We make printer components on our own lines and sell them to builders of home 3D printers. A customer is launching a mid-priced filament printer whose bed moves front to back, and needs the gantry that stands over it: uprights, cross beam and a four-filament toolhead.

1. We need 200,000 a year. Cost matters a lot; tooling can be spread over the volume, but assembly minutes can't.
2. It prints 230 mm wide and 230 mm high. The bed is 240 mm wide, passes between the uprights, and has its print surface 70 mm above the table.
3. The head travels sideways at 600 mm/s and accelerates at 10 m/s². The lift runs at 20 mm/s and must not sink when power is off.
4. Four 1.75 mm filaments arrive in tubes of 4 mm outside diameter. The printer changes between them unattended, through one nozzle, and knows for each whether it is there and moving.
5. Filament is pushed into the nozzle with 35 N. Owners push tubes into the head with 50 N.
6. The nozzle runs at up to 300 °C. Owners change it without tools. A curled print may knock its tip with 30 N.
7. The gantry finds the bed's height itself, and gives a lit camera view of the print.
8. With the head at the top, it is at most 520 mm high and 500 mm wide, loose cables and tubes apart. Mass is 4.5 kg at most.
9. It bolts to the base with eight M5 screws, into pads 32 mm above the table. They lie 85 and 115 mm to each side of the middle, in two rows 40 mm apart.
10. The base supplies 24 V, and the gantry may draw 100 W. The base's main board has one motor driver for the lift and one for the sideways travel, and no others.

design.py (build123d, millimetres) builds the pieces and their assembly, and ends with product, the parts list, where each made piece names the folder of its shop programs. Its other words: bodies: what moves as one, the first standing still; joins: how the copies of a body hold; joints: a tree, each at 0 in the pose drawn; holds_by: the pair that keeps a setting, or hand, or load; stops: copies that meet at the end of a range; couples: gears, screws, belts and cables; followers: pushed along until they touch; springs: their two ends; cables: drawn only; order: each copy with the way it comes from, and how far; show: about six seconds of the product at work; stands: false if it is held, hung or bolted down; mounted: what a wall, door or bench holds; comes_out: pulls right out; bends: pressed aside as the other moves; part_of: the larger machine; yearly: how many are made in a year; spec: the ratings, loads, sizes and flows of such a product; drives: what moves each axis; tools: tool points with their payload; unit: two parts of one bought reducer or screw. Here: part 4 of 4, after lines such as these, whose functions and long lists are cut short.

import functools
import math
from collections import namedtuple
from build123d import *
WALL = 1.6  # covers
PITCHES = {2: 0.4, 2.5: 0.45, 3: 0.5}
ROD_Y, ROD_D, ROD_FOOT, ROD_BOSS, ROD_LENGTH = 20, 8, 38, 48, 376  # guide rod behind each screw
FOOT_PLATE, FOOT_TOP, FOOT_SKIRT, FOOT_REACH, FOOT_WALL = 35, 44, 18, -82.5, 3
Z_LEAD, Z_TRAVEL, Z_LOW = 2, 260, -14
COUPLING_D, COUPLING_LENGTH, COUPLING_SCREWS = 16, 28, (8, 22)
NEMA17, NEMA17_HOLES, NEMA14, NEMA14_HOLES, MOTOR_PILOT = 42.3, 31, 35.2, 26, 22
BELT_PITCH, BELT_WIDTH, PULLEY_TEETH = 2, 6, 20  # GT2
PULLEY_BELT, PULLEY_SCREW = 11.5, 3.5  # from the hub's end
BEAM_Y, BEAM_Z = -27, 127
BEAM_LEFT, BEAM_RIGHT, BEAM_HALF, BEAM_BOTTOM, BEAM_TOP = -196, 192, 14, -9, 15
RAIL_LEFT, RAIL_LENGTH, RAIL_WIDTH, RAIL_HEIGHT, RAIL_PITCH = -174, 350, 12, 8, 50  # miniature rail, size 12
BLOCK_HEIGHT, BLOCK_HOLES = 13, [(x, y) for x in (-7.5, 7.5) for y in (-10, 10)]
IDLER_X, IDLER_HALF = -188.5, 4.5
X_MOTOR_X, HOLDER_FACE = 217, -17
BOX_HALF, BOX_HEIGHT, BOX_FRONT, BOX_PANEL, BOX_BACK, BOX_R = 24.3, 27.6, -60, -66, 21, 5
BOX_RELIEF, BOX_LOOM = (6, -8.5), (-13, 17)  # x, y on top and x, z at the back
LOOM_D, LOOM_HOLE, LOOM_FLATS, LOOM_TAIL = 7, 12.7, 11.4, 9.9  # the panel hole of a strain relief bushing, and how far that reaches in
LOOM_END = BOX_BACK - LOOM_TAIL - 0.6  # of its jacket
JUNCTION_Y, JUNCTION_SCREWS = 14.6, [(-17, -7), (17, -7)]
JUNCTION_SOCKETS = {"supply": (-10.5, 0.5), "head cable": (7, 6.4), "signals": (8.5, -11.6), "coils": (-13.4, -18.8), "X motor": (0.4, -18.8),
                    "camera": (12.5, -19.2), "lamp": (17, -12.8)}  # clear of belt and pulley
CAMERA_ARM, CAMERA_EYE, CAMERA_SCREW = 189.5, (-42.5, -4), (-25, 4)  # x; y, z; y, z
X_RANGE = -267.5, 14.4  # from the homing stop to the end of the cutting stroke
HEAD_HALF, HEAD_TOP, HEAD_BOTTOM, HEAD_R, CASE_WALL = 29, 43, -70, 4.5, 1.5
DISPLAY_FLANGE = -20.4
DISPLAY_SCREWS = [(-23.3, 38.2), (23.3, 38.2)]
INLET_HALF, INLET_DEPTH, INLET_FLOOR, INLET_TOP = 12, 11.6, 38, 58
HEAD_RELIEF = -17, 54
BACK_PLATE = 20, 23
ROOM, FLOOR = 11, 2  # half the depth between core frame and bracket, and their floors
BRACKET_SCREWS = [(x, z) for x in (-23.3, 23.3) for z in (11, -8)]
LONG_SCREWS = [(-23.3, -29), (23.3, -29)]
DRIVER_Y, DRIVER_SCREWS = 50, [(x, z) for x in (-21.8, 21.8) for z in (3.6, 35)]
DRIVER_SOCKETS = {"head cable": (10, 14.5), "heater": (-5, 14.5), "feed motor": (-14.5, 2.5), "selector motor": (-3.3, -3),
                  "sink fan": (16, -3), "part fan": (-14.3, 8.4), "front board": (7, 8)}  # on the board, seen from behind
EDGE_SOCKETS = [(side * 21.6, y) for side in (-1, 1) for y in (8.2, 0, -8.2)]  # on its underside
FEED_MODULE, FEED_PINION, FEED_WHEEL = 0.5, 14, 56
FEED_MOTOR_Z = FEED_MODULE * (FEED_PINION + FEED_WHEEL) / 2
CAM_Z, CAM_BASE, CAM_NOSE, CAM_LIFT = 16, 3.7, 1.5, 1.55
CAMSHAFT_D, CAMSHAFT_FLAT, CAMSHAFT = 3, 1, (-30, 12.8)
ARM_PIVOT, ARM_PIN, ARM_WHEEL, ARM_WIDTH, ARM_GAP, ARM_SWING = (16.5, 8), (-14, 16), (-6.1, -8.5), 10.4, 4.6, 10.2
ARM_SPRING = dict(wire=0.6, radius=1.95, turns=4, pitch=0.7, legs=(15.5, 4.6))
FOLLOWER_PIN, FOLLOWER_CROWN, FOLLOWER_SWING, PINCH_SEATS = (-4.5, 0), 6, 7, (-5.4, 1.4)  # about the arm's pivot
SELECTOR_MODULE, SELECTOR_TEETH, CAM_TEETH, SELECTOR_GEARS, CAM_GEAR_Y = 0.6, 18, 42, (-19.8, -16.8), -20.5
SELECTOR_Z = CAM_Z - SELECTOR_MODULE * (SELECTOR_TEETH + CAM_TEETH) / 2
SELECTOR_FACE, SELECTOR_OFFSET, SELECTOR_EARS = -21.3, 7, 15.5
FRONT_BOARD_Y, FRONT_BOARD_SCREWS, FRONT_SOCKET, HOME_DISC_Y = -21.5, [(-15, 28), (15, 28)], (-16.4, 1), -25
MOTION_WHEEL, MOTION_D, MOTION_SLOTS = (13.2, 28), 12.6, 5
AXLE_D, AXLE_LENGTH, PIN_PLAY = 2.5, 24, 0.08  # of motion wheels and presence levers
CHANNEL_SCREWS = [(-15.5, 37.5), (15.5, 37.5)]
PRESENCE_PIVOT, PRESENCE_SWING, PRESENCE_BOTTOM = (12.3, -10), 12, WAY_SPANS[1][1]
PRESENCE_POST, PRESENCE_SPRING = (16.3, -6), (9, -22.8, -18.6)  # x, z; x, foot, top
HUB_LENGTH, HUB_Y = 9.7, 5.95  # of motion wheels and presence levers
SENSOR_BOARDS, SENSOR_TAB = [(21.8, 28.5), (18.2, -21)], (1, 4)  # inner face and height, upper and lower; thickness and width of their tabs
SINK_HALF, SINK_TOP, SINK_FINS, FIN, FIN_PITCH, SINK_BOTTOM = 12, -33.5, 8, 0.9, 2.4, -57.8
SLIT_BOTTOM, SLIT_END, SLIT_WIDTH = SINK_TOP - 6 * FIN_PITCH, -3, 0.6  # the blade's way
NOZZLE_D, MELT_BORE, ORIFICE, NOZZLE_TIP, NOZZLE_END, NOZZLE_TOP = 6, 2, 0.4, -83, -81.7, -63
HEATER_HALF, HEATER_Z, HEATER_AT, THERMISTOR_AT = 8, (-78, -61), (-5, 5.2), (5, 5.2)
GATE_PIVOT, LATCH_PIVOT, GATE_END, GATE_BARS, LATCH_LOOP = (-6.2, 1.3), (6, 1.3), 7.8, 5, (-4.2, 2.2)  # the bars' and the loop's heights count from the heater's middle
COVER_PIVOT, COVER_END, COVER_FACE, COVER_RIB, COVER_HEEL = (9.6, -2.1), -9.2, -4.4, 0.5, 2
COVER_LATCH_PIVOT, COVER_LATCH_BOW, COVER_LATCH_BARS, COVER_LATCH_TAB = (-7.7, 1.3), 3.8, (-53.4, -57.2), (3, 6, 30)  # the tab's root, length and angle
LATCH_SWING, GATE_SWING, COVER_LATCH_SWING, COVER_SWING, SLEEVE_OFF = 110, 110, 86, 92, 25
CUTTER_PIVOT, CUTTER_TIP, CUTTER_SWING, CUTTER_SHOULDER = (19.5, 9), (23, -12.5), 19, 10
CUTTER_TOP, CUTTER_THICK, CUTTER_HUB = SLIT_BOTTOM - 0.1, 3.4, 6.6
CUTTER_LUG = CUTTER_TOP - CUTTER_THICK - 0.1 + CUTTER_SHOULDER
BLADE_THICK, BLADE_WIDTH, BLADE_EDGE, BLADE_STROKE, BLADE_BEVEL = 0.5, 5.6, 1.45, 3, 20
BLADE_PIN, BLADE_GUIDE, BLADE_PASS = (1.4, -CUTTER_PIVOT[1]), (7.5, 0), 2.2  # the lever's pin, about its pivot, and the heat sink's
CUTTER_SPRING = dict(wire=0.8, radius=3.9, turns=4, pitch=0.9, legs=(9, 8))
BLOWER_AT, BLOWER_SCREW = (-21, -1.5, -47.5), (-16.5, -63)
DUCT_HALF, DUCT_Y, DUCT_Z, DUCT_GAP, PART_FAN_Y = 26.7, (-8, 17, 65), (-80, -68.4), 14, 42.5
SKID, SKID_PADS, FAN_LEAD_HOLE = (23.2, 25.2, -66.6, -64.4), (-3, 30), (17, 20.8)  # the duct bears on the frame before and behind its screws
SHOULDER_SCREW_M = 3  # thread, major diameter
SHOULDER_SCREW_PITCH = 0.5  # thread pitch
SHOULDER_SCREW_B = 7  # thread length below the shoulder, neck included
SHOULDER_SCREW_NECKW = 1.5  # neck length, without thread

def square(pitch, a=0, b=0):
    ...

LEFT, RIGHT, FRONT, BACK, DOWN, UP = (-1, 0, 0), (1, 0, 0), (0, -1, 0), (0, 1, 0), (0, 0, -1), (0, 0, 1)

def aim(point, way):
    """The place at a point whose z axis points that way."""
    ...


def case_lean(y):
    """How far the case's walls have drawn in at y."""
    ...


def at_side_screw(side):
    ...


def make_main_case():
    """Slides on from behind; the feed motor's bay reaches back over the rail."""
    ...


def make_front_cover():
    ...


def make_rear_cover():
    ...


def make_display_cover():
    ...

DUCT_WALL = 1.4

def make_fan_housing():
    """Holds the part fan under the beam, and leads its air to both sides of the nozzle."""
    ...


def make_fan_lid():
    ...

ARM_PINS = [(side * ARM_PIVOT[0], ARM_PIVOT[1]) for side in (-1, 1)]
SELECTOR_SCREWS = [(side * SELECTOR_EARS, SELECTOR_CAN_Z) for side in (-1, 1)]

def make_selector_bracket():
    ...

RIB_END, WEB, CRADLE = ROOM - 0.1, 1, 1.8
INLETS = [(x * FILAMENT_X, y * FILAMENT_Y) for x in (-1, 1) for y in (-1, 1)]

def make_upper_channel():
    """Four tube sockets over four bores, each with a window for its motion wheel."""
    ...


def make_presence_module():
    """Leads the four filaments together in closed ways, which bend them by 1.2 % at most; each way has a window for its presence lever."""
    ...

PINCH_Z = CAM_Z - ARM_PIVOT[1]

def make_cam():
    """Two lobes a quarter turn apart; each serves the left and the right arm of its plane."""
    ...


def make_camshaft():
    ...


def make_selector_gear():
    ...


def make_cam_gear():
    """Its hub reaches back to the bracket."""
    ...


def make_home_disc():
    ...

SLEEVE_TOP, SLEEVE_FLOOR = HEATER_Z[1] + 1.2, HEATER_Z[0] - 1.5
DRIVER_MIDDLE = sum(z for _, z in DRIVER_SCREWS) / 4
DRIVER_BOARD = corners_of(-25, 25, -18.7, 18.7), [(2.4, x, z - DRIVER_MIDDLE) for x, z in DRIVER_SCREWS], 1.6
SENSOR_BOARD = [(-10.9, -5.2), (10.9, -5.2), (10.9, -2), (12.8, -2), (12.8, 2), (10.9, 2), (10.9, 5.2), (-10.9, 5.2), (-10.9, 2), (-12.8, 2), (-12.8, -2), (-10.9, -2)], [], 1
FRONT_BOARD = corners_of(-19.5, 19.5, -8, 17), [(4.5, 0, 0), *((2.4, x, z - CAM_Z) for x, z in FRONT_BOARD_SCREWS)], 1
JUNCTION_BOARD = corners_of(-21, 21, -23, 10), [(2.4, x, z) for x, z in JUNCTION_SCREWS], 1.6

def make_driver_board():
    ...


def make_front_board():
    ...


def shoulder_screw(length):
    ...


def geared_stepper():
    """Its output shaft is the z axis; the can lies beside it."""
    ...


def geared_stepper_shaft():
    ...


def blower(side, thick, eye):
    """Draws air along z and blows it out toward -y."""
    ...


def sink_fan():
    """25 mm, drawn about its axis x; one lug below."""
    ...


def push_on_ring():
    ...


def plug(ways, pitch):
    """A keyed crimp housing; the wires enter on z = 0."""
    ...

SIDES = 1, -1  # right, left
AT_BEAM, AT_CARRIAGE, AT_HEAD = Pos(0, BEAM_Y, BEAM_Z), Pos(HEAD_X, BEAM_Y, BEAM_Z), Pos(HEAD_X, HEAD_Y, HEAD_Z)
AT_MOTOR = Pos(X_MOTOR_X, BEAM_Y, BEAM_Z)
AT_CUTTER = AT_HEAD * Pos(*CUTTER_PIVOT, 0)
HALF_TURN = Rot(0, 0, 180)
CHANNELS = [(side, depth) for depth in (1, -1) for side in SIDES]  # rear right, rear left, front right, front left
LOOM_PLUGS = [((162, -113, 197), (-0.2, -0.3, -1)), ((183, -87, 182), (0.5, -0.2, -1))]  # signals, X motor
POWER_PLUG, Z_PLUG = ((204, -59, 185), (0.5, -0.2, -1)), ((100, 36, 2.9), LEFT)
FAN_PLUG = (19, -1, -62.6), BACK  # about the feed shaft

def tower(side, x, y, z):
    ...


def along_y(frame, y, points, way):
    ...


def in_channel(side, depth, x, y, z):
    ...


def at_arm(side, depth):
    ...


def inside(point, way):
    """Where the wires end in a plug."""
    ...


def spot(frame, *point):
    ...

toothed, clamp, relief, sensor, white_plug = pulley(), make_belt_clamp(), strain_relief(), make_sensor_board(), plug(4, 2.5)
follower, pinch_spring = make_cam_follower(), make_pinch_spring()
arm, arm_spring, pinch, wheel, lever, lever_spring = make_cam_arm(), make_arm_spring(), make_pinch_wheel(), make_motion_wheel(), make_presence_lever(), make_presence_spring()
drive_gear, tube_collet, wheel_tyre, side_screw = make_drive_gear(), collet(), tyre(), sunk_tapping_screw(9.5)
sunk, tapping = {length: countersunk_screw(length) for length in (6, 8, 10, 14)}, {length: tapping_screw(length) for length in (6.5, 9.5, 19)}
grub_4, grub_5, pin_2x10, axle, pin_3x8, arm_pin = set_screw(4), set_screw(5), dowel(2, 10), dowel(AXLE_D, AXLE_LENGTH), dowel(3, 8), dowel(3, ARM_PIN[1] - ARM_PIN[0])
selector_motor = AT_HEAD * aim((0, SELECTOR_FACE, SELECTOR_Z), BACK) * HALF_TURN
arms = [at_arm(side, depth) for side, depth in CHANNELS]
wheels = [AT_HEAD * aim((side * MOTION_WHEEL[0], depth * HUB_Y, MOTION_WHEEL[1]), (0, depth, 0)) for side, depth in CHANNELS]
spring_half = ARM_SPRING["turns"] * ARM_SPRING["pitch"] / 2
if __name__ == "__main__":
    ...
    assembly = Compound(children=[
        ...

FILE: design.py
        AT_CUTTER * aim((0, 0, CUTTER_LUG), DOWN) * shoulder_screw(CUTTER_SHOULDER),  # Cutter pivot-1
        AT_HEAD * Pos(*BLOWER_AT) * sink_fan(),  # Heat sink fan-1
        *[place * tapping[9.5] for place in along_y(AT_HEAD, ROOM - 2, [BLOWER_SCREW], FRONT)],  # Fan screw
        AT_HEAD * make_presence_module(),  # Presence module-1
        *[AT_HEAD * aim((side * x, -AXLE_LENGTH / 2, z), BACK) * axle for x, z in (PRESENCE_PIVOT, MOTION_WHEEL) for side in SIDES],  # Axle
        *[in_channel(side, depth, PRESENCE_PIVOT[0], HUB_Y, PRESENCE_PIVOT[1]) * lever for side, depth in CHANNELS],  # Presence lever
        *[in_channel(side, depth, PRESENCE_SPRING[0], HUB_Y, PRESENCE_SPRING[1]) * lever_spring for side, depth in CHANNELS],  # Presence spring
        *[place * arm_pin for place in along_y(AT_HEAD, ARM_PIN[0], ARM_PINS, BACK)],  # Arm pin
        *[place * arm for place in arms],  # Cam arm
        *[place * aim((0, spring_half, 0), FRONT) * arm_spring for place in arms],  # Arm spring
        *[place * aim((ARM_WHEEL[0], 0, ARM_WHEEL[1]), BACK) * pinch for place in arms],  # Pinch wheel
        *[place * aim((x, -5, z), BACK) * pin_2x10 for x, z in (ARM_WHEEL, FOLLOWER_PIN) for place in arms],  # Pinch pin
        *[place * follower for place in arms],  # Cam follower
        *[place * aim((PINCH_SEATS[0], 0, PINCH_Z), RIGHT) * pinch_spring for place in arms],  # Pinch spring
        AT_HEAD * aim((0, CAMSHAFT[1], CAM_Z), FRONT) * make_camshaft(),  # Camshaft-1
        AT_HEAD * Pos(0, 0, CAM_Z) * make_cam(),  # Cam-1
        AT_HEAD * make_upper_channel(),  # Upper channel-1
        *[place * tapping[19] for place in along_y(AT_HEAD, -WEB, CHANNEL_SCREWS, FRONT)],  # Channel screw
        *[place * wheel for place in wheels],  # Motion wheel
        *[place * wheel_tyre for place in wheels],  # Wheel tyre
        *[AT_HEAD * Pos(x, y, INLET_TOP) * tube_collet for x, y in INLETS],  # Tube collet
        *[AT_HEAD * aim((side * (x + SENSOR_BOARD[2]), 0, z), (-side, 0, 0)) * sensor for x, z in SENSOR_BOARDS for side in SIDES],  # Sensor board
        AT_HEAD * make_selector_bracket(),  # Selector bracket-1
        *[place * tapping[9.5] for place in along_y(AT_HEAD, -ROOM - FLOOR, BRACKET_SCREWS, FRONT)],  # Bracket screw
        AT_HEAD * Pos(0, CAM_GEAR_Y, CAM_Z) * make_cam_gear(),  # Cam gear-1
        AT_HEAD * Pos(0, SELECTOR_GEARS[0], SELECTOR_Z) * make_selector_gear(),  # Selector gear-1
        selector_motor * geared_stepper(),  # Selector motor-1
        selector_motor * geared_stepper_shaft(),  # Selector motor shaft-1
        *[place * tapping[6.5] for place in along_y(AT_HEAD, SELECTOR_FACE - 0.8, SELECTOR_SCREWS, FRONT)],  # Selector screw
        AT_HEAD * aim((0, FRONT_BOARD_Y, CAM_Z), FRONT) * make_front_board(),  # Front board-1
        *[place * tapping[6.5] for place in along_y(AT_HEAD, FRONT_BOARD_Y - FRONT_BOARD[2], FRONT_BOARD_SCREWS, FRONT)],  # Front board screw
        AT_HEAD * Pos(0, HOME_DISC_Y, CAM_Z) * make_home_disc(),  # Home disc-1
        AT_HEAD * aim((0, HOME_DISC_Y - 3, CAM_Z), FRONT) * push_on_ring(),  # Disc retainer-1
        AT_HEAD * aim((0, DRIVER_Y, DRIVER_MIDDLE), BACK) * HALF_TURN * make_driver_board(),  # Driver board-1

        *[place * tapping[6.5] for place in along_y(AT_HEAD, DRIVER_Y + DRIVER_BOARD[2], DRIVER_SCREWS, BACK)],  # Driver screw
        AT_HEAD * make_main_case(),  # Main case-1
        AT_HEAD * make_display_cover(),  # Display cover-1
        *[place * tapping[6.5] for place in along_y(AT_HEAD, DISPLAY_FLANGE - WALL, DISPLAY_SCREWS, FRONT)],  # Display screw
        *[place * tapping[19] for place in along_y(AT_HEAD, DISPLAY_FLANGE - WALL, LONG_SCREWS, FRONT)],  # Long display screw
        AT_HEAD * make_fan_housing(),  # Fan housing-1
        AT_HEAD * Pos(0, PART_FAN_Y, DUCT_Z[0] + DUCT_WALL) * blower(40, DUCT_Z[1] - DUCT_Z[0] - DUCT_WALL, 28),  # Part fan-1
        AT_HEAD * make_fan_lid(),  # Fan lid-1
        AT_HEAD * aim(*FAN_PLUG) * plug(2, 1.25),  # Fan plug-1
        *[AT_HEAD * at_side_screw(side) * side_screw for side in SIDES],  # Side screw
        AT_HEAD * make_front_cover(),  # Front cover-1
        AT_HEAD * make_rear_cover(),  # Rear cover-1
        AT_HEAD * Pos(*HEAD_RELIEF, HEAD_TOP - case_lean(HEAD_RELIEF[1]) - 0.05) * relief,  # Strain relief-2
    ])


def copies(name, *numbers):
    return [f"{name}-{k}" for k in numbers]


def every(name, count):
    return copies(name, *range(1, count + 1))


def ones(*names):
    return [f"{name}-1" for name in names]


def made(material, finish, *names, **more):
    return {name: {"folder": name.lower().replace(" ", "_"), "material": material, "finish": finish, **more} for name in names}


def standard(size, *names, finish="black steel"):
    return {name: {"bought": size, "finish": finish} for name in names}


def unit(bought, name, material, finish, grams, **more):
    return {name: {"bought": bought, "material": material, "finish": finish, "grams": grams, **more}}


def tapped(starts, way, depth):
    return [{"male": False, "d": 3, "pitch": PITCHES[3], "from": list(start), "to": [a + depth * b for a, b in zip(start, way)]} for start in starts]


def put(what, way=None, travel=30, **more):
    return {"put": [what] if isinstance(what, str) else what, **({"from": list(way), "travel": travel} if way else {}), **more}


def group(name, steps, way=None, travel=30):
    return [{"group": name, "steps": steps}, put("@" + name, way, travel)]


def hinge(name, on, at, axis, **more):
    return {"name": name, "type": "hinge", "on": on, "moves": name, "at": list(at), "axis": list(axis), **more}


def cable(d, finish, *points):
    """Points are (body, [x, y, z]); at each the cable runs from the one before toward the one after."""
    spots = [Vector(point) for _, point in points]
    ways = [(spots[min(k + 1, len(spots) - 1)] - spots[k]).normalized() if k == 0 else (spots[k] - spots[k - 1]).normalized() if k == len(spots) - 1
            else ((spots[k + 1] - spots[k]).normalized() + (spots[k] - spots[k - 1]).normalized()).normalized() for k in range(len(spots))]
    return {"d": d, "finish": finish, "through": [[body, list(point), [round(v, 3) for v in way]] for (body, point), way in zip(points, ways)]}


def within(body, frame, *points):
    return [(body, spot(frame, *point)) for point in points]


def head_lead(d, finish, *points, side=1):
    return cable(d, finish, *within("head", AT_HEAD, *((side * x, y, z) for x, y, z in points)))


def two_leads(d, first, second, *points, side=1):
    """Side by side; where a part has more wires, each lead is a twisted bunch."""
    return [head_lead(d, finish, *((x, y + way * 0.4 * d, z + way * 0.4 * d) for x, y, z in points), side=side) for way, finish in zip(SIDES, (first, second))]


def round_board(socket, z, across=1):
    """Past the driver board's edge at height z, and down into a socket; across is -1 if that lies on the far half."""
    (x, y), edge, top = DRIVER_SOCKETS[socket], DRIVER_BOARD[0][1][0] + 0.9, DRIVER_Y + DRIVER_BOARD[2]
    x, height = across * abs(x), DRIVER_MIDDLE + y
    return [(edge, DRIVER_Y - 1, z), (edge, top + 1.5, z), (edge - 1.5, top + 5.8, z), (edge - 5, top + 7.8, z), (x + 3.5, top + 7.8, height), (x + 1, top + 6.5, height), (x, top + 3, height)]


def on_junction(socket, up=0):
    x, z = JUNCTION_SOCKETS[socket]
    return x, JUNCTION_Y - JUNCTION_BOARD[2] - 3, z + up


def box_leads(d, first, second, *points):
    return [cable(d, finish, *within("beam", AT_MOTOR, *((x + way * 0.55 * d, y, z) for x, y, z in points))) for way, finish in zip(SIDES, (first, second))]


def up_the_side(y, x, z):
    """From the heat sink's top along the core frame's face, in a lane at y; then through its lower groove, at x and z."""
    return [(16.8, y, -30.3), (20.1, y, -26.9), (21.8, y, -22), (21.6, y, -15), (19.5, y, -8), (20.6, y, -2), (x - 1.5, y + 0.5, z - 1.5), (x, ROOM + 2, z), (x, 21, z), (x, 28, z)]


def from_heater(at, y):
    x, top = abs(at[0]), HEATER_Z[1]
    return [(x, at[1], top - 1), (x + 1.2, at[1] + 0.8, top + 1.7), (11.8, y - 1, top + 2.2), (13.8, y, -55), (13.8, y, -50), (13.8, y, -36)]


def under_board(row):
    x, y = EDGE_SOCKETS[row]
    return abs(x), DRIVER_Y - 2, DRIVER_MIDDLE + y


def tower_steps(k, side):
    hand, pair = ("Right", "Left")[k - 1], (2 * k - 1, 2 * k)
    motor = [put(ones("Z motor", "Z motor shaft"), DOWN, 45), put(every("Z motor screw", 4), DOWN, 40), put("Coupling-1", UP, 380), put("Shaft set screw-1", LEFT, 20)]
    # the top bearing is pressed on at the bench, where an anvil backs the screw's free end; the block's screws are only run in
    cap = group(f"{hand} cap", [put(f"{hand} column cap-1"), *group(f"{hand} block", [put(f"Adjustment block-{k}"), put(copies("Top bearing inner ring", k) + copies("Top bearing outer ring", k), UP, 10)], UP),
                                put(copies("Block screw", *pair), UP, 35)], UP, 40)
    return [put(f"{hand} foot-1"), put(copies("Foot bearing inner ring", k) + copies("Foot bearing outer ring", k), UP, 15), put(f"Column-{k}", UP, 20),
            put(copies("Column screw", *range(4 * k - 3, 4 * k + 1)), DOWN), *(motor if side > 0 else []), put(f"Guide rod-{k}", UP, 380), put(f"End stop-{k}", UP, 380),
            *group(f"{hand} slider", [put(f"{hand} slider-1"), put(f"Ball bush-{k}", DOWN, 50), put([f"Lead nut-{k}", f"{hand} lead screw-1"], DOWN, 330), put(copies("Nut screw", *pair), DOWN, 15), *cap], UP, 400),
            *([put("Coupling set screw-1", LEFT, 20)] if side > 0 else []),
            put(f"Pulley-{k}", UP), put(f"Pulley set screw-{pair[0]}", FRONT if side > 0 else LEFT, 25), put(f"Pulley set screw-{pair[1]}", RIGHT if side > 0 else FRONT, 25)]


def wheel_steps(k):
    outward, inward = (BACK, FRONT) if CHANNELS[k - 1][1] > 0 else (FRONT, BACK)
    return group(f"wheel {k}", [put(f"Motion wheel-{k}"), put(f"Wheel tyre-{k}", inward, 8)], outward, 15)


def arm_steps(k, side):
    follower = group(f"follower {k}", [put(f"Cam follower-{k}"), put(f"Pinch spring-{k}", (side, 0, 0), 10)], UP, 16)
    return group(f"arm {k}", [put(f"Cam arm-{k}"), put(f"Pinch wheel-{k}", DOWN, 12), *follower, put(copies("Pinch pin", k, k + 4), FRONT, 12), put(f"Arm spring-{k}", (side, 0, 0), 10)], FRONT, 40)


GREY, SILVER, CAST = "#b4b6b8 plastic", "#b9bcc0 anodised aluminium", "#9a9a98 aluminium"
Z_MOTOR, X_MOTOR = "NEMA stepper motor 17, 42 x 34, D shaft 5, 0.26 N m, 1.3 A, through-bolted", "NEMA stepper motor 17, 42 x 40, D shaft 5, 0.42 N m, 1.5 A"
FEED_MOTOR, SELECTOR_MOTOR = "NEMA stepper motor 14, 35 x 26, 0.1 N m, 0.8 A, with pinion 14 teeth module 0.5", "geared stepper motor 24 x 14, bipolar, 1:85, 24 V 0.15 A, 0.08 N m, shaft 5 with two flats"
LEAD_SCREW, PROFILE_RAIL = "lead screw Tr8 x 2 with flanged brass nut, ends turned to order", "profile rail and carriage miniature 12, standard, 350 long, 2.84 kN"
IDLER = "timing belt idler pulley GT2, 20 teeth, with ball bearings, bore 3"
SHOULDER_THREAD = [{"male": True, "d": SHOULDER_SCREW_M, "pitch": SHOULDER_SCREW_PITCH, "from": [0, 0, -SHOULDER_SCREW_NECKW], "to": [0, 0, -SHOULDER_SCREW_B]}]
FOUR = range(1, 5)
LAMP_WAY = (182.5, -22.5, -21.5), (188, -22.5, -20.5), (191, -20, -13.5), (195, -15.5, -11.7), (197.5, -6, -14), (205, 0, -23), (227, 1, -23), spot(Pos(X_MOTOR_X, 0, 0), *on_junction("lamp"))
FAN_LEAD_WAY = (15.5, PART_FAN_Y - 20, -72), (16.6, 21, -70.5), (*FAN_LEAD_HOLE, -67), (17, 18, -63.4), (17.4, 12, -62.6), (FAN_PLUG[0][0], 7.5, FAN_PLUG[0][2]), inside(*FAN_PLUG)

hot_end_steps = [
    put("Heat sink-1"), put("Strain gauge-1", UP, 5), *group("cone", [put("Cone-1"), put("Collar-1", DOWN, 10)], UP, 20), put("Collar screw-1", LEFT, 15), put("Blade-1", RIGHT, 15), put("Blade guide-1", UP, 20),
    put("Heater mount-1", BACK, 15), put(copies("Mount screw", 1, 2), BACK, 15),
    *group("heater", [put("Heater block-1"), put(ones("Heater", "Thermistor"), UP, 20)], FRONT), put(copies("Mount screw", 3, 4), BACK, 15),
    *group("nozzle", [put("Nozzle-1"), put("Nozzle tip-1", DOWN, 10), put("Heat break-1", UP, 10)], FRONT),
    put("Heat sink cover-1", FRONT, 15), put("Cover pin-1", DOWN, 30), put("Cover latch-1", in_place="opened"), put("Nozzle gate-1", in_place="opened"), put("Nozzle latch-1", in_place="opened"), put("Sleeve-1", DOWN)]
head_steps = [
    put("Back plate-1"), put(ones("Feed bearing inner ring", "Feed bearing outer ring"), FRONT, 20), put(ones("Feed motor", "Feed pinion"), BACK, 20), put(every("Feed motor screw", 4), FRONT, 20),
    *group("feed shaft", [put("Feed shaft-1"), put("Drive gear-1", BACK), put("Drive gear-2", FRONT, 15), put("Feed wheel-1", BACK, 15)], FRONT),
    put("Core frame-1", FRONT, 70), put(every("Frame screw", 3), FRONT), *group("hot end", hot_end_steps, FRONT, 45), put(every("Heat sink screw", 2), BACK, 15),
    {"group": "cutter", "steps": [put("Cutter lever-1"), put("Blade pin-1", UP, 10), put("Cutter spring-1", UP, 10)]}, put("@cutter", path=[[0, 0, -7.5], [0, -45, 0]]), put("Cutter pivot-1", DOWN),
    put("Heat sink fan-1", FRONT, 35), put("Fan screw-1", FRONT),
    *group("presence", [put("Presence module-1"), put(copies("Axle", 1, 2), FRONT), put(copies("Presence lever", 1, 2), BACK, 15), put(copies("Presence lever", 3, 4), FRONT, 15),
                        put(copies("Presence spring", 1, 2), BACK, 15), put(copies("Presence spring", 3, 4), FRONT, 15)], FRONT, 35),
    put(every("Arm pin", 2), FRONT), *(step for k, (side, _) in zip(FOUR, CHANNELS) for step in arm_steps(k, side)),
    *group("cam", [put("Camshaft-1"), put("Cam-1", BACK)], FRONT, 35),
    *group("channel", [put("Upper channel-1"), put(copies("Axle", 3, 4), FRONT), *(step for k in FOUR for step in wheel_steps(k)), put(every("Tube collet", 4), UP, 12)], FRONT, 35),
    put(every("Channel screw", 2), FRONT), put(every("Sensor board", 4), FRONT),
    *group("bracket", [put("Selector bracket-1"), put(copies("Feed bearing inner ring", 2) + copies("Feed bearing outer ring", 2), BACK, 10)], FRONT), put(every("Bracket screw", 4), FRONT, 20),
    put("Cam gear-1", FRONT, 15), *group("selector", [put(ones("Selector motor", "Selector motor shaft")), put("Selector gear-1", BACK, 10)], FRONT, 20), put(every("Selector screw", 2), FRONT, 20),
    put("Front board-1", FRONT, 20), put(every("Front board screw", 2), FRONT, 20), put("Home disc-1", FRONT, 15), put("Disc retainer-1", FRONT, 5), put("Driver board-1", BACK, 10), put(every("Driver screw", 4), BACK, 10),
    put("Main case-1", BACK, 80), put("Display cover-1", FRONT), put(every("Display screw", 2) + every("Long display screw", 2), FRONT),
    *group("part fan", [put("Fan housing-1"), put("Part fan-1", UP, 25), put("Fan lid-1", UP, 15)], DOWN), put("Fan plug-1", FRONT), put("Side screw-1", RIGHT, 15), put("Side screw-2", LEFT, 15),
    put("Front cover-1", FRONT), *group("rear cover", [put("Rear cover-1"), put("Strain relief-2", FRONT, 20)], BACK, 20)]
belt_steps = [put("Belt seat-1"), put("X belt-1", UP, 10), put(every("Belt clamp", 2), path=[[0, 0, 4], [0, -25, 0]]), put(every("Clamp screw", 4), DOWN, 15)]
beam_steps = [
    put("Beam-1"), put(every("Slider pin", 4), BACK, 10), put(ones("Rail", "Rail block"), UP, 15), put(every("Rail screw", 7), UP, 20, aside={"Rail block-1": [-16, 0, 0]}),
    put("Spring seat-1", DOWN, 20), put("Seat screw-1", BACK, 10), put("Tension spring-1", LEFT, 45),
    *group("idler", [put("Idler slide-1"), put(ones("Idler sleeve", "Idler"), FRONT, 15), put("Idler screw-1", FRONT, 20)], LEFT, 35),
    put("Centre screw-1", LEFT, 15), put("Motor holder-1", FRONT, 15), put(every("Holder screw", 3), FRONT, 40), put(ones("X motor", "X motor shaft"), FRONT, 60), put(every("X motor screw", 4), BACK, 15),
    put("Pulley-3", BACK, 25), put("Pulley set screw-5", RIGHT, 20), put("Pulley set screw-6", DOWN, 25),
    *group("belt", belt_steps, DOWN), put("Carriage plate-1", FRONT, 35), put(every("Carriage screw", 4), UP, 10), put(every("Belt seat screw", 2), DOWN, 15),
    put("Top lock screw-1", UP, 15), put("Rear lock screw-1", BACK, 15),
    put("Tensioner cover-1", LEFT, 40), put("Tensioner cover screw-1", BACK, 15), put("Camera-1", LEFT, 10), put("Motor box-1", FRONT, 55),
    *group("box cover", [put("Box cover-1"), put("Junction board-1", FRONT, 35), put(every("Junction screw", 2), FRONT, 35), put("Grommet-1", BACK, 15), put("Strain relief-1", FRONT, 20)], BACK, 40),
    put(every("Box screw", 4), DOWN, 10), *group("camera housing", [put("Camera housing-1"), put("Lamp-1", DOWN, 10)], LEFT, 12), put("Camera screw-1", LEFT, 15),
    *group("toolhead", head_steps, FRONT, 80), put(every("Head screw", 4), BACK, 45)]

product = {
    "name": "Gantry of a four-filament 3D printer",
    "yearly": 200000,
    "pieces": {
        **made("aluminium 6063-T6", SILVER, "Column", "Crossbar", "Beam", inside="dark grey paint"),
        **made("aluminium 6063-T6", "aluminium", "Spring seat", "Heat sink", "Heat sink cover", "Heater block"),
        **made("aluminium A380", CAST, "Right foot", "Left foot", "Right column cap", "Left column cap", "Idler slide", "Motor holder", "Back plate"),
        **made("aluminium A380", "#6c6e74 aluminium", "Right slider", "Left slider"),
        **made("ABS", GREY, "Right foot cover", "Left foot cover", "Tensioner cover", "Motor box", "Box cover"),
        **made("TPE", GREY, "Decorative cap"),
        **made("ABS", GREY, "Right top housing", "Left top housing", inside="black plastic"),
        **made("PC", "#5c5d63 plastic", "Camera housing"),  # bears the heat of the lamp, which is bonded on with silicone
        **made("PC-ABS", "#c4c4c9 plastic", "Main case", "Front cover", "Rear cover", "Upper channel"),
        **made("PC", "#08080a plastic", "Display cover"),
        **made("PBT-GF30", "#55565a plastic", "Fan housing", "Fan lid"),
        **made("PBT-GF30", "#e8e5d6 plastic", "Core frame", "Presence module"),
        **made("PA6-GF30", "black plastic", "Adjustment block", "Belt seat", "Belt clamp", "Selector bracket", "Cutter lever", "Cam arm", "Cam follower"),
        **made("acetal (POM)", "white plastic", "Feed wheel", "Cam", "Cam gear", "Selector gear", "Home disc", "Motion wheel", "Presence lever"),
        **made("silicone", "black rubber", "Sleeve"),
        **made("mild steel S235", "blackened steel", "Carriage plate"),
        **made("stainless spring steel 301", "stainless steel", "Heater mount", "Nozzle latch"), **made("stainless spring steel 301", "stainless steel", "Nozzle gate", "Cover latch", flexible=True),
        **made("copper", "nickel", "Nozzle"),
        **made("stainless steel 303", "stainless steel", "Cone", "Collar", "Camshaft"),
        **made("stainless steel 420", "stainless steel", "Feed shaft", "Drive gear", "Pinch wheel", "Heat break", "Nozzle tip", "Blade"),
        **made("spring steel", "steel", "Tension spring", "Presence spring", "Pinch spring"),
        **made("stainless steel 304", "stainless steel", "Arm spring", "Cutter spring", flexible=True),
        **made("FR4", "black", "Driver board", "Sensor board", "Front board", "Junction board"),
        **standard("ISO4762 M2x4", "Mount screw", finish="stainless steel"), **standard("ISO4762 M3x6", "X motor screw"), **standard("ISO4762 M3x8", "Rail screw", "Head screw"),
        **standard("ISO4762 M3x10", "Slider screw"), **standard("ISO4762 M3x35", "Z motor screw"), **standard("ISO7380 M2.5x5", "Box screw", "Camera screw"),
        **standard("ISO7380 M3x5", "Housing screw", "Carriage screw", "Tensioner cover screw"), **standard("ISO7380 M3x6", "Block screw", "Foot cover screw"),
        **standard("ISO7380 M3x8", "Seat screw", "Rear lock screw", "Frame screw"),
        **standard("ISO7380 M3x10", "Top lock screw"), **standard("ISO7380 M3x12", "Centre screw"), **standard("ISO7380 M3x14", "Idler screw"), **standard("ISO7380 M3x30", "Crossbar screw"),
        **standard("ISO10642 M3x6", "Feed motor screw"), **standard("ISO10642 M3x8", "Holder screw"), **standard("ISO10642 M3x10", "Heat sink screw"), **standard("ISO10642 M3x14", "Column screw"),
        **standard("ISO4026 M3x4", "Coupling set screw"), **standard("ISO4026 M3x5", "Shaft set screw", "Pulley set screw", "Collar screw"),
        **standard("TAPPING 2.2x6.5", "Junction screw", "Selector screw", "Front board screw", "Driver screw", "Display screw"),
        **standard("TAPPING 2.2x9.5", "Fan screw", "Bracket screw", "Clamp screw", "Belt seat screw"), **standard("TAPPING 2.2x19", "Channel screw", "Long display screw"),
        **standard("ISO2338 2.5x24", "Axle", finish="steel"), **standard("ISO2338 3x8", "Slider pin", finish="steel"), **standard("ISO2338 3x30", "Arm pin", finish="steel"),
        **unit("hinge pin 2 x 10, hardened, knurled at one end", "Blade pin", "hardened steel", "steel", 0.25), **standard("ISO2338 2x16", "Blade guide", finish="steel"),
        **unit("grooved pin 2 x 10, round head, ISO 8746", "Cover pin", "stainless steel", "stainless steel", 0.3),
        **standard("BEARING 625", "Foot bearing inner ring", "Foot bearing outer ring", finish="steel"), **standard("BEARING 695", "Top bearing inner ring", "Top bearing outer ring", finish="steel"),
        **standard("BEARING 684", "Feed bearing inner ring", "Feed bearing outer ring", finish="steel"),
        **unit("countersunk tapping screw 2.2 x 9.5, for plastics", "Side screw", "steel", "black steel", 0.2, threads=[{"male": True, "d": 2.2, "pitch": -0.8, "from": [0, 0, -1.1], "to": [0, 0, -9.5]}]),
        **unit("hinge pin 2 x 10, hardened, knurled at one end", "Pinch pin", "hardened steel", "steel", 0.25), **unit("push-on fastener for a 3 mm shaft", "Disc retainer", "spring steel", "blackened steel", 0.15, flexible=True),
        **unit("square-section rubber ring 8.9 x 1.8 x 2, 50 Shore A", "Wheel tyre", "rubber", "black rubber", 0.15),
        **unit("shoulder screw 4 x 10, M3, 12.9", "Cutter pivot", "alloy steel 12.9", "blackened steel", 2.1, threads=SHOULDER_THREAD),
        **unit("shoulder screw 4 x 4, M3, 12.9", "Nut screw", "alloy steel 12.9", "blackened steel", 1.5, threads=SHOULDER_THREAD),
        **unit(Z_MOTOR, "Z motor", "laminated steel", "black paint", 216), **unit(Z_MOTOR, "Z motor shaft", "stainless steel 303", "ground steel", 4),
        **unit(X_MOTOR, "X motor", "laminated steel", "black paint", 276, threads=tapped([(x, y, 0) for x, y in square(NEMA17_HOLES)], DOWN, 4.5)), **unit(X_MOTOR, "X motor shaft", "stainless steel 303", "ground steel", 4),
        **unit(FEED_MOTOR, "Feed motor", "laminated steel", "black paint", 115, threads=tapped([(x, y, 0) for x, y in square(NEMA14_HOLES)], DOWN, 4.5)), **unit(FEED_MOTOR, "Feed pinion", "hardened steel", "steel", 3),
        **unit(SELECTOR_MOTOR, "Selector motor", "steel", "zinc steel", 24), **unit(SELECTOR_MOTOR, "Selector motor shaft", "brass", "brass", 1),
        **unit(LEAD_SCREW, "Right lead screw", "stainless steel 304", "stainless steel", 110), **unit(LEAD_SCREW, "Left lead screw", "stainless steel 304", "stainless steel", 116), **unit(LEAD_SCREW, "Lead nut", "brass", "brass", 10),
        **unit("hardened ground shaft 8 h6 x 376", "Guide rod", "hardened shaft steel", "ground steel", 148), **unit("linear ball bush 8 x 15 x 45, long, 431 N", "Ball bush", "bearing steel", "ground steel", 31),
        **unit("rubber buffer sleeve 7.7 x 13 x 42.5, 90 Shore A", "End stop", "rubber", "black rubber", 4),
        **unit("rigid shaft coupling 5 x 8, 16 x 28", "Coupling", "aluminium 6061", "aluminium", 12, threads=tapped([(-COUPLING_D / 2, 0, COUPLING_SCREWS[0])], RIGHT, 5.5) + tapped([(-COUPLING_D / 2, 0, COUPLING_SCREWS[1])], RIGHT, 4)),
        **unit("timing pulley GT2, 20 teeth, 6 mm belt, bore 5", "Pulley", "aluminium 6061", "aluminium", 6, threads=tapped([(2.5, 0, PULLEY_SCREW)], RIGHT, 5.5) + tapped([(0, 2.5, PULLEY_SCREW)], BACK, 5.5)),
        **unit(IDLER, "Idler sleeve", "bearing steel", "steel", 1), **unit(IDLER, "Idler", "aluminium 6061", "aluminium", 3),
        **unit("timing belt GT2, 6 wide, endless, 666 long", "Z belt", "rubber", "black rubber", 5, flexible=True), **unit("timing belt GT2, 6 wide, open, 851 long", "X belt", "rubber", "black rubber", 6, flexible=True),
        **unit(PROFILE_RAIL, "Rail", "bearing steel", "ground steel", 228), **unit(PROFILE_RAIL, "Rail block", "bearing steel", "ground steel", 34, threads=tapped([(x, y, BLOCK_HEIGHT) for x, y in BLOCK_HOLES], DOWN, 3.5)),
        **unit("axial fan 25 x 25 x 10 with lug, 24 V 1.5 W", "Heat sink fan", "PBT", "black plastic", 6), **unit("radial blower fan 40 x 40 x 10, 24 V 3.6 W", "Part fan", "PBT", "black plastic", 12),
        **unit("cartridge heater 4 x 14, 24 V 60 W", "Heater", "stainless steel", "stainless steel", 1), **unit("thermistor NTC 100 k in a 2 x 9 sleeve", "Thermistor", "stainless steel", "stainless steel", 0.2),
        **unit("foil strain gauge, full bridge 1 k", "Strain gauge", "polyimide", "#c88a30 plastic", 0.1), **unit("push-in collet for 4 mm tube", "Tube collet", "acetal (POM)", "white plastic", 0.3),
        **unit("USB camera module 8 x 8, 5 V 0.6 W", "Camera", "plastic", "black plastic", 1), **unit("LED light bar 5 x 24, 24 V 1 W", "Lamp", "PC", "white plastic", 0.5),
        **unit("strain relief, moulded on the head cable", "Strain relief", "rubber", "#a8a8ae rubber", 1), **unit("strain relief bushing, hole 12.7 x 11.4, round cord 7.2, holds 150 N", "Grommet", "PA6", "black plastic", 1.6),
        **unit("crimp plug 2.5 mm, 4 ways, 3 A", "Loom plug", "PA66", "white plastic", 0.3), **unit("crimp plug 2.5 mm, 4 ways, 3 A, motor", "Z motor plug", "PA66", "white plastic", 0.3),
        **unit("in-line crimp plug 1.25 mm, 2 ways, 1 A, mated", "Fan plug", "PA66", "white plastic", 0.2),
        **unit("crimp plug 4 mm, 2 ways, 10 A", "Power plug", "PA66", "#d8d030 plastic", 1)},
    "bodies": {
        "frame": ones("Right foot"),
        "right screw": ones("Z motor shaft", "Coupling", "Shaft set screw", "Coupling set screw", "Right lead screw", "Foot bearing inner ring", "Top bearing inner ring", "Pulley") + copies("Pulley set screw", 1, 2),
        "left screw": ["Left lead screw-1", "Foot bearing inner ring-2", "Top bearing inner ring-2", "Pulley-2", *copies("Pulley set screw", 3, 4)],
        "beam": [*ones("Beam", "Right slider", "Left slider", "Rail", "Idler slide", "Idler sleeve", "Idler screw", "Spring seat", "Seat screw", "Tension spring", "Top lock screw", "Rear lock screw", "Centre screw", "Tensioner cover",
                       "Tensioner cover screw", "Motor holder", "X motor", "X belt", "Motor box", "Box cover", "Junction board", "Grommet", "Strain relief", "Camera housing", "Camera screw", "Camera", "Lamp", "Power plug"),
                 *every("Ball bush", 2), *every("Lead nut", 2), *every("Nut screw", 4), *every("Slider screw", 6), *every("Slider pin", 4), *every("Rail screw", 7), *every("Holder screw", 3), *every("X motor screw", 4),
                 *every("Box screw", 4), *every("Junction screw", 2), *every("Loom plug", 2)],
        "x rotor": ["X motor shaft-1", "Pulley-3", *copies("Pulley set screw", 5, 6)],
        "idler": ones("Idler"),
        "head": [*ones("Rail block", "Carriage plate", "Belt seat", "Back plate", "Feed motor", "Core frame", "Heat sink", "Strain gauge", "Cone", "Collar", "Collar screw", "Heat break", "Nozzle", "Nozzle tip",
                       "Cover pin", "Blade guide", "Heater block", "Heater", "Thermistor", "Heater mount", "Fan plug", "Cutter spring", "Cutter pivot", "Heat sink fan", "Fan screw", "Presence module", "Upper channel", "Selector bracket",
                       "Selector motor", "Front board", "Driver board", "Main case", "Display cover", "Fan housing", "Part fan", "Fan lid", "Front cover", "Rear cover"), "Strain relief-2",
                 *(name for piece in ("Belt clamp", "Belt seat screw", "Feed bearing outer ring", "Heat sink screw", "Arm pin", "Channel screw", "Selector screw", "Front board screw", "Display screw", "Long display screw", "Side screw") for name in every(piece, 2)),
                 *(name for piece in ("Carriage screw", "Clamp screw", "Head screw", "Feed motor screw", "Mount screw", "Axle", "Presence spring", "Arm spring", "Tube collet", "Sensor board", "Bracket screw", "Driver screw") for name in every(piece, 4)),
                 *every("Frame screw", 3)],
        "feed": [*ones("Feed shaft", "Feed wheel"), *every("Drive gear", 2), *every("Feed bearing inner ring", 2)],
        "feed rotor": ones("Feed pinion"),
        "selector": ones("Camshaft", "Cam", "Cam gear", "Home disc", "Disc retainer"),
        "selector rotor": ones("Selector motor shaft", "Selector gear"),
        "cutter": ones("Cutter lever", "Blade pin"),
        **{piece.lower(): ones(piece) for piece in ("Blade", "Sleeve", "Nozzle gate", "Nozzle latch", "Heat sink cover", "Cover latch")},
        **{f"arm {k}": [f"Cam arm-{k}", f"Pinch spring-{k}", *copies("Pinch pin", k, k + 4)] for k in FOUR},
        **{f"{piece.lower()} {k}": [f"{piece}-{k}"] for piece in ("Cam follower", "Pinch wheel", "Presence lever") for k in FOUR},
        **{f"motion wheel {k}": [f"Motion wheel-{k}", f"Wheel tyre-{k}"] for k in FOUR}},
    "joins": [
        *(join for k, hand in ((1, "Right"), (2, "Left")) for join in (
            [f"Foot bearing outer ring-{k}", f"{hand} foot-1", "press"], [f"Top bearing outer ring-{k}", f"Adjustment block-{k}", "press"], [f"Top bearing inner ring-{k}", f"{hand} lead screw-1", "press"],
            [f"Ball bush-{k}", f"{hand} slider-1", "press"], [f"Decorative cap-{k}", f"{hand} top housing-1", "snap"],
            [f"Drive gear-{k}", "Feed shaft-1", "press"], [f"Feed bearing inner ring-{k}", "Feed shaft-1", "press"], [f"End stop-{k}", f"Guide rod-{k}", "press"],
            [f"{hand} foot cover-1", f"{hand} foot-1", "snap"], [f"{hand} foot cover-1", f"Column-{k}", "snap"], [f"Arm pin-{k}", "Core frame-1", "press"],
            [f"Axle-{k}", "Presence module-1", "press"], [f"Axle-{k + 2}", "Upper channel-1", "press"])),
        *(join for k in FOUR for join in ([f"Slider pin-{k}", "Beam-1", "press"], [f"Pinch pin-{k}", f"Cam arm-{k}", "press"], [f"Tube collet-{k}", "Upper channel-1", "press"],
                                            [f"Wheel tyre-{k}", f"Motion wheel-{k}", "press"], [f"Pinch pin-{k + 4}", f"Cam arm-{k}", "press"], [f"Sensor board-{k}", "Core frame-1", "press"])),
        *([*ones(a, b), how] for a, b, how in (
            ("Foot bearing inner ring", "Z motor shaft", "press"), ("Feed bearing outer ring", "Back plate", "press"), ("Feed wheel", "Feed shaft", "press"), ("Cam", "Camshaft", "press"), ("Cam gear", "Camshaft", "press"),
            ("Home disc", "Camshaft", "press"), ("Selector gear", "Selector motor shaft", "press"), ("Cone", "Collar", "press"), ("Heat break", "Nozzle", "press"), ("Disc retainer", "Camshaft", "clamp"),
            ("Heater", "Heater block", "glue"), ("Thermistor", "Heater block", "glue"),
            ("Strain gauge", "Heat sink", "glue"), ("Camera", "Motor holder", "glue"), ("Lamp", "Camera housing", "glue"),
            ("Nozzle tip", "Nozzle", "press"), ("Cover pin", "Heat sink", "press"), ("Blade guide", "Heat sink", "press"), ("Blade pin", "Cutter lever", "press"),
            ("Front cover", "Main case", "snap"), ("Rear cover", "Main case", "snap"), ("Grommet", "Box cover", "snap"), ("Fan lid", "Fan housing", "weld"))),
        ["Foot bearing inner ring-2", "Left lead screw-1", "press"], ["Feed bearing outer ring-2", "Selector bracket-1", "press"]],
    "joints": [
        {"name": "z", "type": "slide", "on": "frame", "moves": "beam", "at": list(tower(1, 0, ROD_Y, BEAM_Z)), "axis": list(UP), "range": [Z_LOW, Z_LOW + Z_TRAVEL]},
        hinge("right screw", "frame", tower(1, 0, 0, FOOT_TOP), UP), hinge("left screw", "frame", tower(-1, 0, 0, FOOT_TOP), UP),
        {"name": "x", "type": "slide", "on": "beam", "moves": "head", "at": spot(AT_CARRIAGE, 0, 0, BEAM_TOP + RAIL_HEIGHT), "axis": list(RIGHT), "range": list(X_RANGE)},
        hinge("x rotor", "beam", spot(AT_MOTOR, 0, HOLDER_FACE, 0), BACK), hinge("idler", "beam", spot(AT_BEAM, IDLER_X, 0, 0), BACK),
        hinge("feed", "head", spot(AT_HEAD, 0, 0, 0), BACK), hinge("feed rotor", "head", spot(AT_HEAD, 0, BACK_PLATE[1], FEED_MOTOR_Z), BACK),
        hinge("selector", "head", spot(AT_HEAD, 0, 0, CAM_Z), BACK), hinge("selector rotor", "head", spot(AT_HEAD, 0, SELECTOR_FACE, SELECTOR_Z), BACK),
        hinge("cutter", "head", spot(AT_CUTTER, 0, 0, CUTTER_TOP), DOWN, range=[0, CUTTER_SWING]),
        {"name": "blade", "type": "slide", "on": "head", "moves": "blade", "at": spot(AT_HEAD, *BLADE_GUIDE, SLIT_BOTTOM), "axis": list(LEFT), "range": [0, BLADE_STROKE]},
        # For a nozzle change the sleeve is pulled off, each latch is swung out by its tab, and then the gate or cover that it held
        {"name": "sleeve", "type": "slide", "on": "head", "moves": "sleeve", "at": spot(AT_HEAD, 0, 0, SLEEVE_TOP), "axis": list(DOWN), "range": [0, SLEEVE_OFF], "comes_out": True, "holds_by": ones("Sleeve", "Heater block")},
        hinge("nozzle latch", "head", spot(AT_HEAD, *LATCH_PIVOT, HEATER_Z[1]), UP, range=[0, LATCH_SWING], after={"sleeve": SLEEVE_OFF}, holds_by=ones("Nozzle latch", "Nozzle gate")),
        hinge("nozzle gate", "head", spot(AT_HEAD, *GATE_PIVOT, HEATER_Z[1]), DOWN, range=[0, GATE_SWING], after={"sleeve": SLEEVE_OFF, "nozzle latch": LATCH_SWING}, holds_by=ones("Nozzle gate", "Nozzle latch")),
        hinge("cover latch", "head", spot(AT_HEAD, *COVER_LATCH_PIVOT, SINK_BOTTOM), DOWN, range=[0, COVER_LATCH_SWING], holds_by=ones("Cover latch", "Heat sink cover")),
        hinge("heat sink cover", "head", spot(AT_HEAD, *COVER_PIVOT, SINK_BOTTOM), UP, range=[0, COVER_SWING], after={"cover latch": COVER_LATCH_SWING}, holds_by=ones("Heat sink cover", "Cover latch")),
        *(joint for k, (side, depth) in zip(FOUR, CHANNELS) for joint in (
            # without filament a cam arm swings right through; on one it stops at 5 degrees, and its follower gives the rest
            hinge(f"arm {k}", "head", spot(at_arm(side, depth), 0, 0, 0), (0, side, 0), range=[0, ARM_SWING]),
            hinge(f"cam follower {k}", f"arm {k}", spot(at_arm(side, depth), FOLLOWER_PIN[0], 0, FOLLOWER_PIN[1]), (0, side, 0), range=[0, FOLLOWER_SWING], holds_by="load"),
            hinge(f"pinch wheel {k}", f"arm {k}", spot(at_arm(side, depth), ARM_WHEEL[0], 0, ARM_WHEEL[1]), BACK),
            hinge(f"motion wheel {k}", "head", spot(AT_HEAD, side * MOTION_WHEEL[0], depth * HUB_Y, MOTION_WHEEL[1]), BACK),
            hinge(f"presence lever {k}", "head", spot(AT_HEAD, side * PRESENCE_PIVOT[0], depth * HUB_Y, PRESENCE_PIVOT[1]), (0, -side, 0), range=[0, PRESENCE_SWING], holds_by="load")))],
    "stops": [{"joint": "z", "at": Z_LOW, "between": ones("Ball bush", "End stop")}, {"joint": "x", "at": X_RANGE[0], "between": ones("Belt clamp", "Spring seat")},
              {"joint": "cutter", "at": 0, "between": ones("Cutter lever", "Main case")},
              *({"joint": name.lower(), "at": at, "between": ones(name, other)} for name, at, other in (("Nozzle latch", 0, "Nozzle"), ("Nozzle gate", GATE_SWING, "Fan housing"), ("Heat sink cover", 0, "Heat break"), ("Heat sink cover", COVER_SWING, "Heat sink"))),
              *({"joint": f"cam follower {k}", "at": 0, "between": [f"Cam follower-{k}", f"Cam arm-{k}"]} for k in FOUR),
              *({"joint": f"presence lever {k}", "at": 0, "between": [f"Presence lever-{k}", "Presence module-1"]} for k in FOUR)],
    "bends": [ones("Nozzle gate", "Nozzle"), ones("Nozzle gate", "Nozzle latch"), ones("Cover latch", "Heat sink cover")],
    "couples": [
        {"follows": "right screw", "drive": "z", "ratio": -360 / Z_LEAD, "between": ones("Right lead screw", "Lead nut"), "unit": True},
        {"follows": "left screw", "drive": "right screw", "between": copies("Pulley", 2, 1), "belt": "Z belt-1"},
        {"follows": "x rotor", "drive": "x", "ratio": -360 / (PULLEY_TEETH * BELT_PITCH), "between": ["Pulley-3", "Belt clamp-1"], "belt": "X belt-1"},
        {"follows": "idler", "drive": "x rotor", "between": ["Idler-1", "Pulley-3"], "belt": "X belt-1"},
        # the lever's pin works in the blade's eye, on an arc that strays 0.1 from the blade's line
        {"follows": "blade", "drive": "cutter", "ratio": BLADE_STROKE / CUTTER_SWING, "between": ones("Blade", "Blade pin")},
        {"follows": "feed rotor", "drive": "feed", "ratio": -FEED_WHEEL / FEED_PINION, "between": ones("Feed pinion", "Feed wheel")},
        {"follows": "selector rotor", "drive": "selector", "ratio": -CAM_TEETH / SELECTOR_TEETH, "between": ones("Selector gear", "Cam gear")}],
    "followers": [*({"joint": f"arm {k}", "between": [f"Cam follower-{k}", "Cam-1"], "toward": -1} for k in FOUR),
                  {"joint": "cutter", "between": ones("Cutter lever", "Camera housing"), "toward": -1}],
    "springs": [
        {"copy": "Cutter spring-1", "from": ["cutter", spot(AT_CUTTER, CUTTER_SPRING["radius"], -CUTTER_SPRING["legs"][0], CUTTER_TOP + 1.2)],
         "to": ["head", spot(AT_CUTTER, CUTTER_SPRING["radius"], CUTTER_SPRING["legs"][1], CUTTER_TOP + 1.2 + CUTTER_SPRING["turns"] * CUTTER_SPRING["pitch"])]},
        *(spring for k, (side, depth) in zip(FOUR, CHANNELS) for spring in (
            {"copy": f"Arm spring-{k}", **{end: [body, spot(at_arm(side, depth), ARM_SPRING["radius"], -way * ARM_SPRING["turns"] * ARM_SPRING["pitch"] / 2, way * leg)]
                                           for end, body, way, leg in zip(("from", "to"), ("head", f"arm {k}"), (-1, 1), ARM_SPRING["legs"])}},
            {"copy": f"Pinch spring-{k}", **{end: [body, spot(at_arm(side, depth), x, 0, PINCH_Z)] for end, body, x in zip(("from", "to"), (f"cam follower {k}", f"arm {k}"), PINCH_SEATS)}},
            {"copy": f"Presence spring-{k}", **{end: [body, spot(AT_HEAD, side * PRESENCE_SPRING[0], depth * HUB_Y, z)] for end, body, z in zip(("from", "to"), ("head", f"presence lever {k}"), PRESENCE_SPRING[1:])}}))],
    "drives": [
        {"joint": "z", "by": ones("Z motor", "Z motor shaft"), "rated": 120, "peak": 240, "speed": 20},
        {"joint": "x", "by": ones("X motor", "X motor shaft"), "rated": 26, "peak": 60, "speed": 600},
        {"joint": "feed", "by": ones("Feed motor", "Feed pinion"), "rated": 0.2, "peak": 0.36, "speed": 360},
        {"joint": "selector", "by": ones("Selector motor", "Selector motor shaft"), "rated": 0.13, "peak": 0.17, "speed": 28}],
    "tools": [{"on": "Nozzle tip-1", "at": spot(AT_HEAD, 0, 0, NOZZLE_TIP), "payload_kg": 0.2}],
    # Rails. 24 V, 4 A from the base's supply: yellow plug, black loom, junction board, grey cable, driver board.
    #   A 5 A fuse and the camera's 5 V, 0.2 A are on the junction board; 3.3 V, 0.2 A is made on the driver board.
    # Z motor, 1.3 A: driver in the base, own lead and plug. X motor, 1.5 A (2.1 peak): driver in the base, white plug, loom, junction board; 3 A a contact throughout.
    # Feed motor, 0.8 A, and selector motor, 0.15 A: two drivers on the driver board, one lead each; the controller sets their current and switches them off.
    # Heater, 2.5 A, and both fans: MOSFETs on the driver board. Thermistor, strain gauge, four sensor boards and the front board: its controller's analogue inputs.
    # Camera and lamp: junction board, loom, second white plug. There is no stop button: the base's mains switch cuts all drives.
    "cables": [
        cable(4, "#a8a8ae rubber", *within("head", AT_HEAD, (*HEAD_RELIEF, 39), (*HEAD_RELIEF, 58), (-7, 52, 82)), ("head", [167, -20, 275]), ("beam", [211, -25, 297]), ("beam", [254, -25, 279]), ("beam", [300, -24, 250]), ("beam", [350, -22, 232]),
              ("beam", [378, -32, 238]), ("beam", [350, -42, 251]), ("beam", [296, -38, 257]), ("beam", [250, -36, 242]), ("beam", [226, -35.5, 210]), *within("beam", AT_MOTOR, (*BOX_RELIEF, 44), (*BOX_RELIEF, 24))),
        *box_leads(1.2, "red rubber", "black rubber", (*BOX_RELIEF, 24), (6.2, -4, 19.5), (7, 7, 16), on_junction("head cable", 2)),
        *two_leads(1.2, "red rubber", "black rubber", (*HEAD_RELIEF, 39.5), (-15, 59.5, 38), (-DRIVER_SOCKETS["head cable"][0], 60.5, 35.5), (-DRIVER_SOCKETS["head cable"][0], 54.6, DRIVER_MIDDLE + DRIVER_SOCKETS["head cable"][1])),
        *box_leads(1.4, "red rubber", "black rubber", (BOX_LOOM[0], LOOM_END, BOX_LOOM[1] - 1.5), (BOX_LOOM[0], 6, 15), (BOX_LOOM[0], 6.5, 11.5), (BOX_LOOM[0], 10, 7)),
        *box_leads(1.2, "blue rubber", "red rubber", (BOX_LOOM[0] - 1.5, LOOM_END, BOX_LOOM[1] + 0.5), (-17, 5.5, 16.5), (-20.4, 4.6, 10), (-20.6, 5, -4), (-19, 3, -12), (-15, 1.5, -17.5), on_junction("coils")),
        *box_leads(0.8, "white rubber", "green rubber", (BOX_LOOM[0] + 1.8, LOOM_END, BOX_LOOM[1] + 0.5), (-8, 7, 18.5), (0, 10, 20), (14, 11, 19), (19.5, 7, 6), (19, 6, -6), (13, 4, -11.5), on_junction("signals")),
        cable(LOOM_D, "black rubber", *within("beam", AT_MOTOR, (BOX_LOOM[0], LOOM_END, BOX_LOOM[1]), (BOX_LOOM[0], BOX_BACK, BOX_LOOM[1]), (BOX_LOOM[0], 31, BOX_LOOM[1])), ("beam", [198, 36, 136]), ("beam", [190, 66, 104]), ("beam", [168, 78, 68]), ("beam", [142, 78, 96]),
              ("beam", [160, 74, 150]), ("beam", [184, 66, 195]), ("beam", [193, 52, 218]), ("beam", [210, 10, 211]), ("beam", [219, -20, 202]), ("beam", [203, -45, 194])),

        cable(2.5, "#5a2030 rubber", ("beam", [203, -45, 194]), ("beam", [185, -75, 200]), ("beam", [169, -108, 210]), ("beam", list(LOOM_PLUGS[0][0])), ("beam", inside(*LOOM_PLUGS[0]))),
        cable(2.5, "black rubber", ("beam", [203, -45, 194]), ("beam", [184, -73, 195]), ("beam", list(LOOM_PLUGS[1][0])), ("beam", inside(*LOOM_PLUGS[1]))),
        cable(3, "black rubber", ("beam", [203, -45, 194]), ("beam", list(POWER_PLUG[0])), ("beam", inside(*POWER_PLUG))),
        cable(2.5, "black rubber", ("frame", list(tower(1, -NEMA17 / 2, 0, 6))), ("frame", [120, 28, 4]), ("frame", [108, 35, 3]), ("frame", list(Z_PLUG[0]))),
        cable(2, "red rubber", *within("beam", AT_MOTOR, (0, -52, -21.2), (0, -42, -23.6), (0, -14, -23.8), (-3, -2, -21), on_junction("X motor"))),
        cable(1.2, "black rubber", *within("beam", AT_BEAM, (188.5, CAMERA_EYE[0], -8), (189, -36, -10.5), (191, -22, -11), (196, -15.5, -10.8), (197, -6, -12), (203, 0, -15), (218, 2, -17), spot(Pos(X_MOTOR_X, 0, 0), *on_junction("camera")))),
        *(cable(0.8, finish, *within("beam", AT_BEAM, *((x, y, z + way * 0.45) for x, y, z in LAMP_WAY))) for way, finish in zip(SIDES, ("red rubber", "black rubber"))),
        *two_leads(1.2, "red rubber", "blue rubber", (17.6, 43, 22), (21, 43.5, 22), (24, 45.5, 25), *round_board("feed motor", 25)),
        # the toolhead's leads are laid in from the front and the sides before bracket and case go on; none enters the gear case
        *two_leads(1, "blue rubber", "yellow rubber", (11.5, -27, -3), (17, -22, 3), (20.5, -18, 12), (23.2, -14.5, 16.6), (24, -9, 17.3), (24, 12, 17.3), (24.2, 24, 17), (25, 38, 13.5), *round_board("selector motor", 13)),
        *two_leads(1, "black rubber", "red rubber", (-FRONT_SOCKET[0], FRONT_BOARD_Y + 3, CAM_Z + FRONT_SOCKET[1]), (19, -15.6, 17.3), (23, -13.6, 17.3), (24, -9, 17.3), (24, 12, 17.3), (24.2, 24, 18), (24.8, 38, 24.5),
                   *round_board("front board", 26), side=-1),
        *(lead for side in SIDES for lead in (
            head_lead(1.4, "black rubber", (24.5, 0, 25), (24.3, 3, 21.8), (23.3, 12, 21.3), (22.8, 24, 21.5), (22, 40, 27), under_board(0), side=side),
            head_lead(1.4, "black rubber", (21, 0, -17), (20.3, 0.5, -13), *up_the_side(2, 25.3, 6.7)[4:], (22.5, 40, 17), under_board(1), side=side))),
        *two_leads(1.2, "white fibreglass", "white fibreglass", *from_heater(HEATER_AT, 9.2), *up_the_side(8.9, 25.7, 2.5), (25.9, 40, 6), *round_board("heater", 8, -1), side=-1),
        *two_leads(0.6, "white fibreglass", "white fibreglass", *from_heater(THERMISTOR_AT, 9.2), *up_the_side(9.2, 25.7, 2), (25.2, 36, 7.5), (22, 43, 11), under_board(2)),
        *two_leads(0.6, "black rubber", "red rubber", (2.5, 8.6, SINK_TOP + 0.55), (8, 7.8, SINK_TOP + 1.3), *up_the_side(7, 25.1, 4.6), (24.6, 36, 8), (22, 43, 11), under_board(2), side=-1),
        *two_leads(0.8, "red rubber", "black rubber", (16, 3, -36.5), (14.6, 3.8, -33.8), *up_the_side(5.2, 26.3, 4.8), (26.1, 40, 10.5), *round_board("sink fan", 12), side=-1),
        *two_leads(0.8, "red rubber", "black rubber", *FAN_LEAD_WAY),
        *two_leads(0.8, "red rubber", "black rubber", inside(*FAN_PLUG), FAN_PLUG[0], (16.8, -3.6, -61.6), (14.2, -1, -60), (13.6, 5, -56), (13.6, 6.8, -49), (13.8, 6.8, -36), *up_the_side(6.8, 25.7, 4.6), (25.9, 40, 8),
                   *round_board("part fan", 9))],
    "order": [
        *group("right tower", tower_steps(1, 1)), *group("left tower", tower_steps(2, -1), UP, 20), put("Z belt-1", in_place="wound"), put("Crossbar-1", UP),
        *group("x assembly", beam_steps, FRONT, 60), put(every("Slider screw", 6), BACK, 60),
        # the crossbar is tightened with the beam at the top, which sets the spacing of the rods; then the Z belt is tensioned, and its blocks are locked through the crossbar's holes
        put(every("Crossbar screw", 8), UP, 35),
        put(ones("Right top housing", "Left top housing"), UP, 40), put(every("Housing screw", 4), UP, 20), put(every("Decorative cap", 2), UP, 15),
        put([*every("Loom plug", 2), *ones("Power plug", "Z motor plug")], FRONT, 40),
        put("Right foot cover-1", RIGHT, 55), put("Left foot cover-1", LEFT, 55), put(every("Foot cover screw", 2), BACK, 15)],
    "show": [{"move": {"z": 60, "x": -130, "selector": 45}, "seconds": 1.2}, {"move": {"x": -260, "feed": 120}, "seconds": 0.8}, {"move": {"x": -10, "feed": 360}, "seconds": 1},
             {"move": {"x": X_RANGE[1]}, "seconds": 0.4}, {"move": {"x": -10, "feed": 100}, "seconds": 0.8}, {"move": {"selector": 225}, "seconds": 0.6},
             {"move": {"x": -200, "z": 240, "feed": -400}, "seconds": 1.6}, {"move": {"x": 0, "z": 0, "selector": 360}, "seconds": 1.4}],
    "stands": False, "mounted": ones("Right foot", "Left foot"), "part_of": "moving-bed 3D printer",
    "spec": {"grams": 3900, "volts": 24, "watts": 100, "hot": {"Heater-1": 300},
             "flows": [{"of": "air", "bar": 0.001, "in": spot(AT_HEAD, 0, PART_FAN_Y - 22.5, DUCT_Z[0] + 6), "out": spot(AT_HEAD, side * (DUCT_GAP + DUCT_WALL + 1.5), 0, DUCT_Z[0] + 2.5), "bore": 3} for side in SIDES],
             "loads": [{"on": "Nozzle-1", "newtons": 35, "way": list(DOWN)}, {"on": "Upper channel-1", "newtons": 50, "way": list(DOWN)}]}}
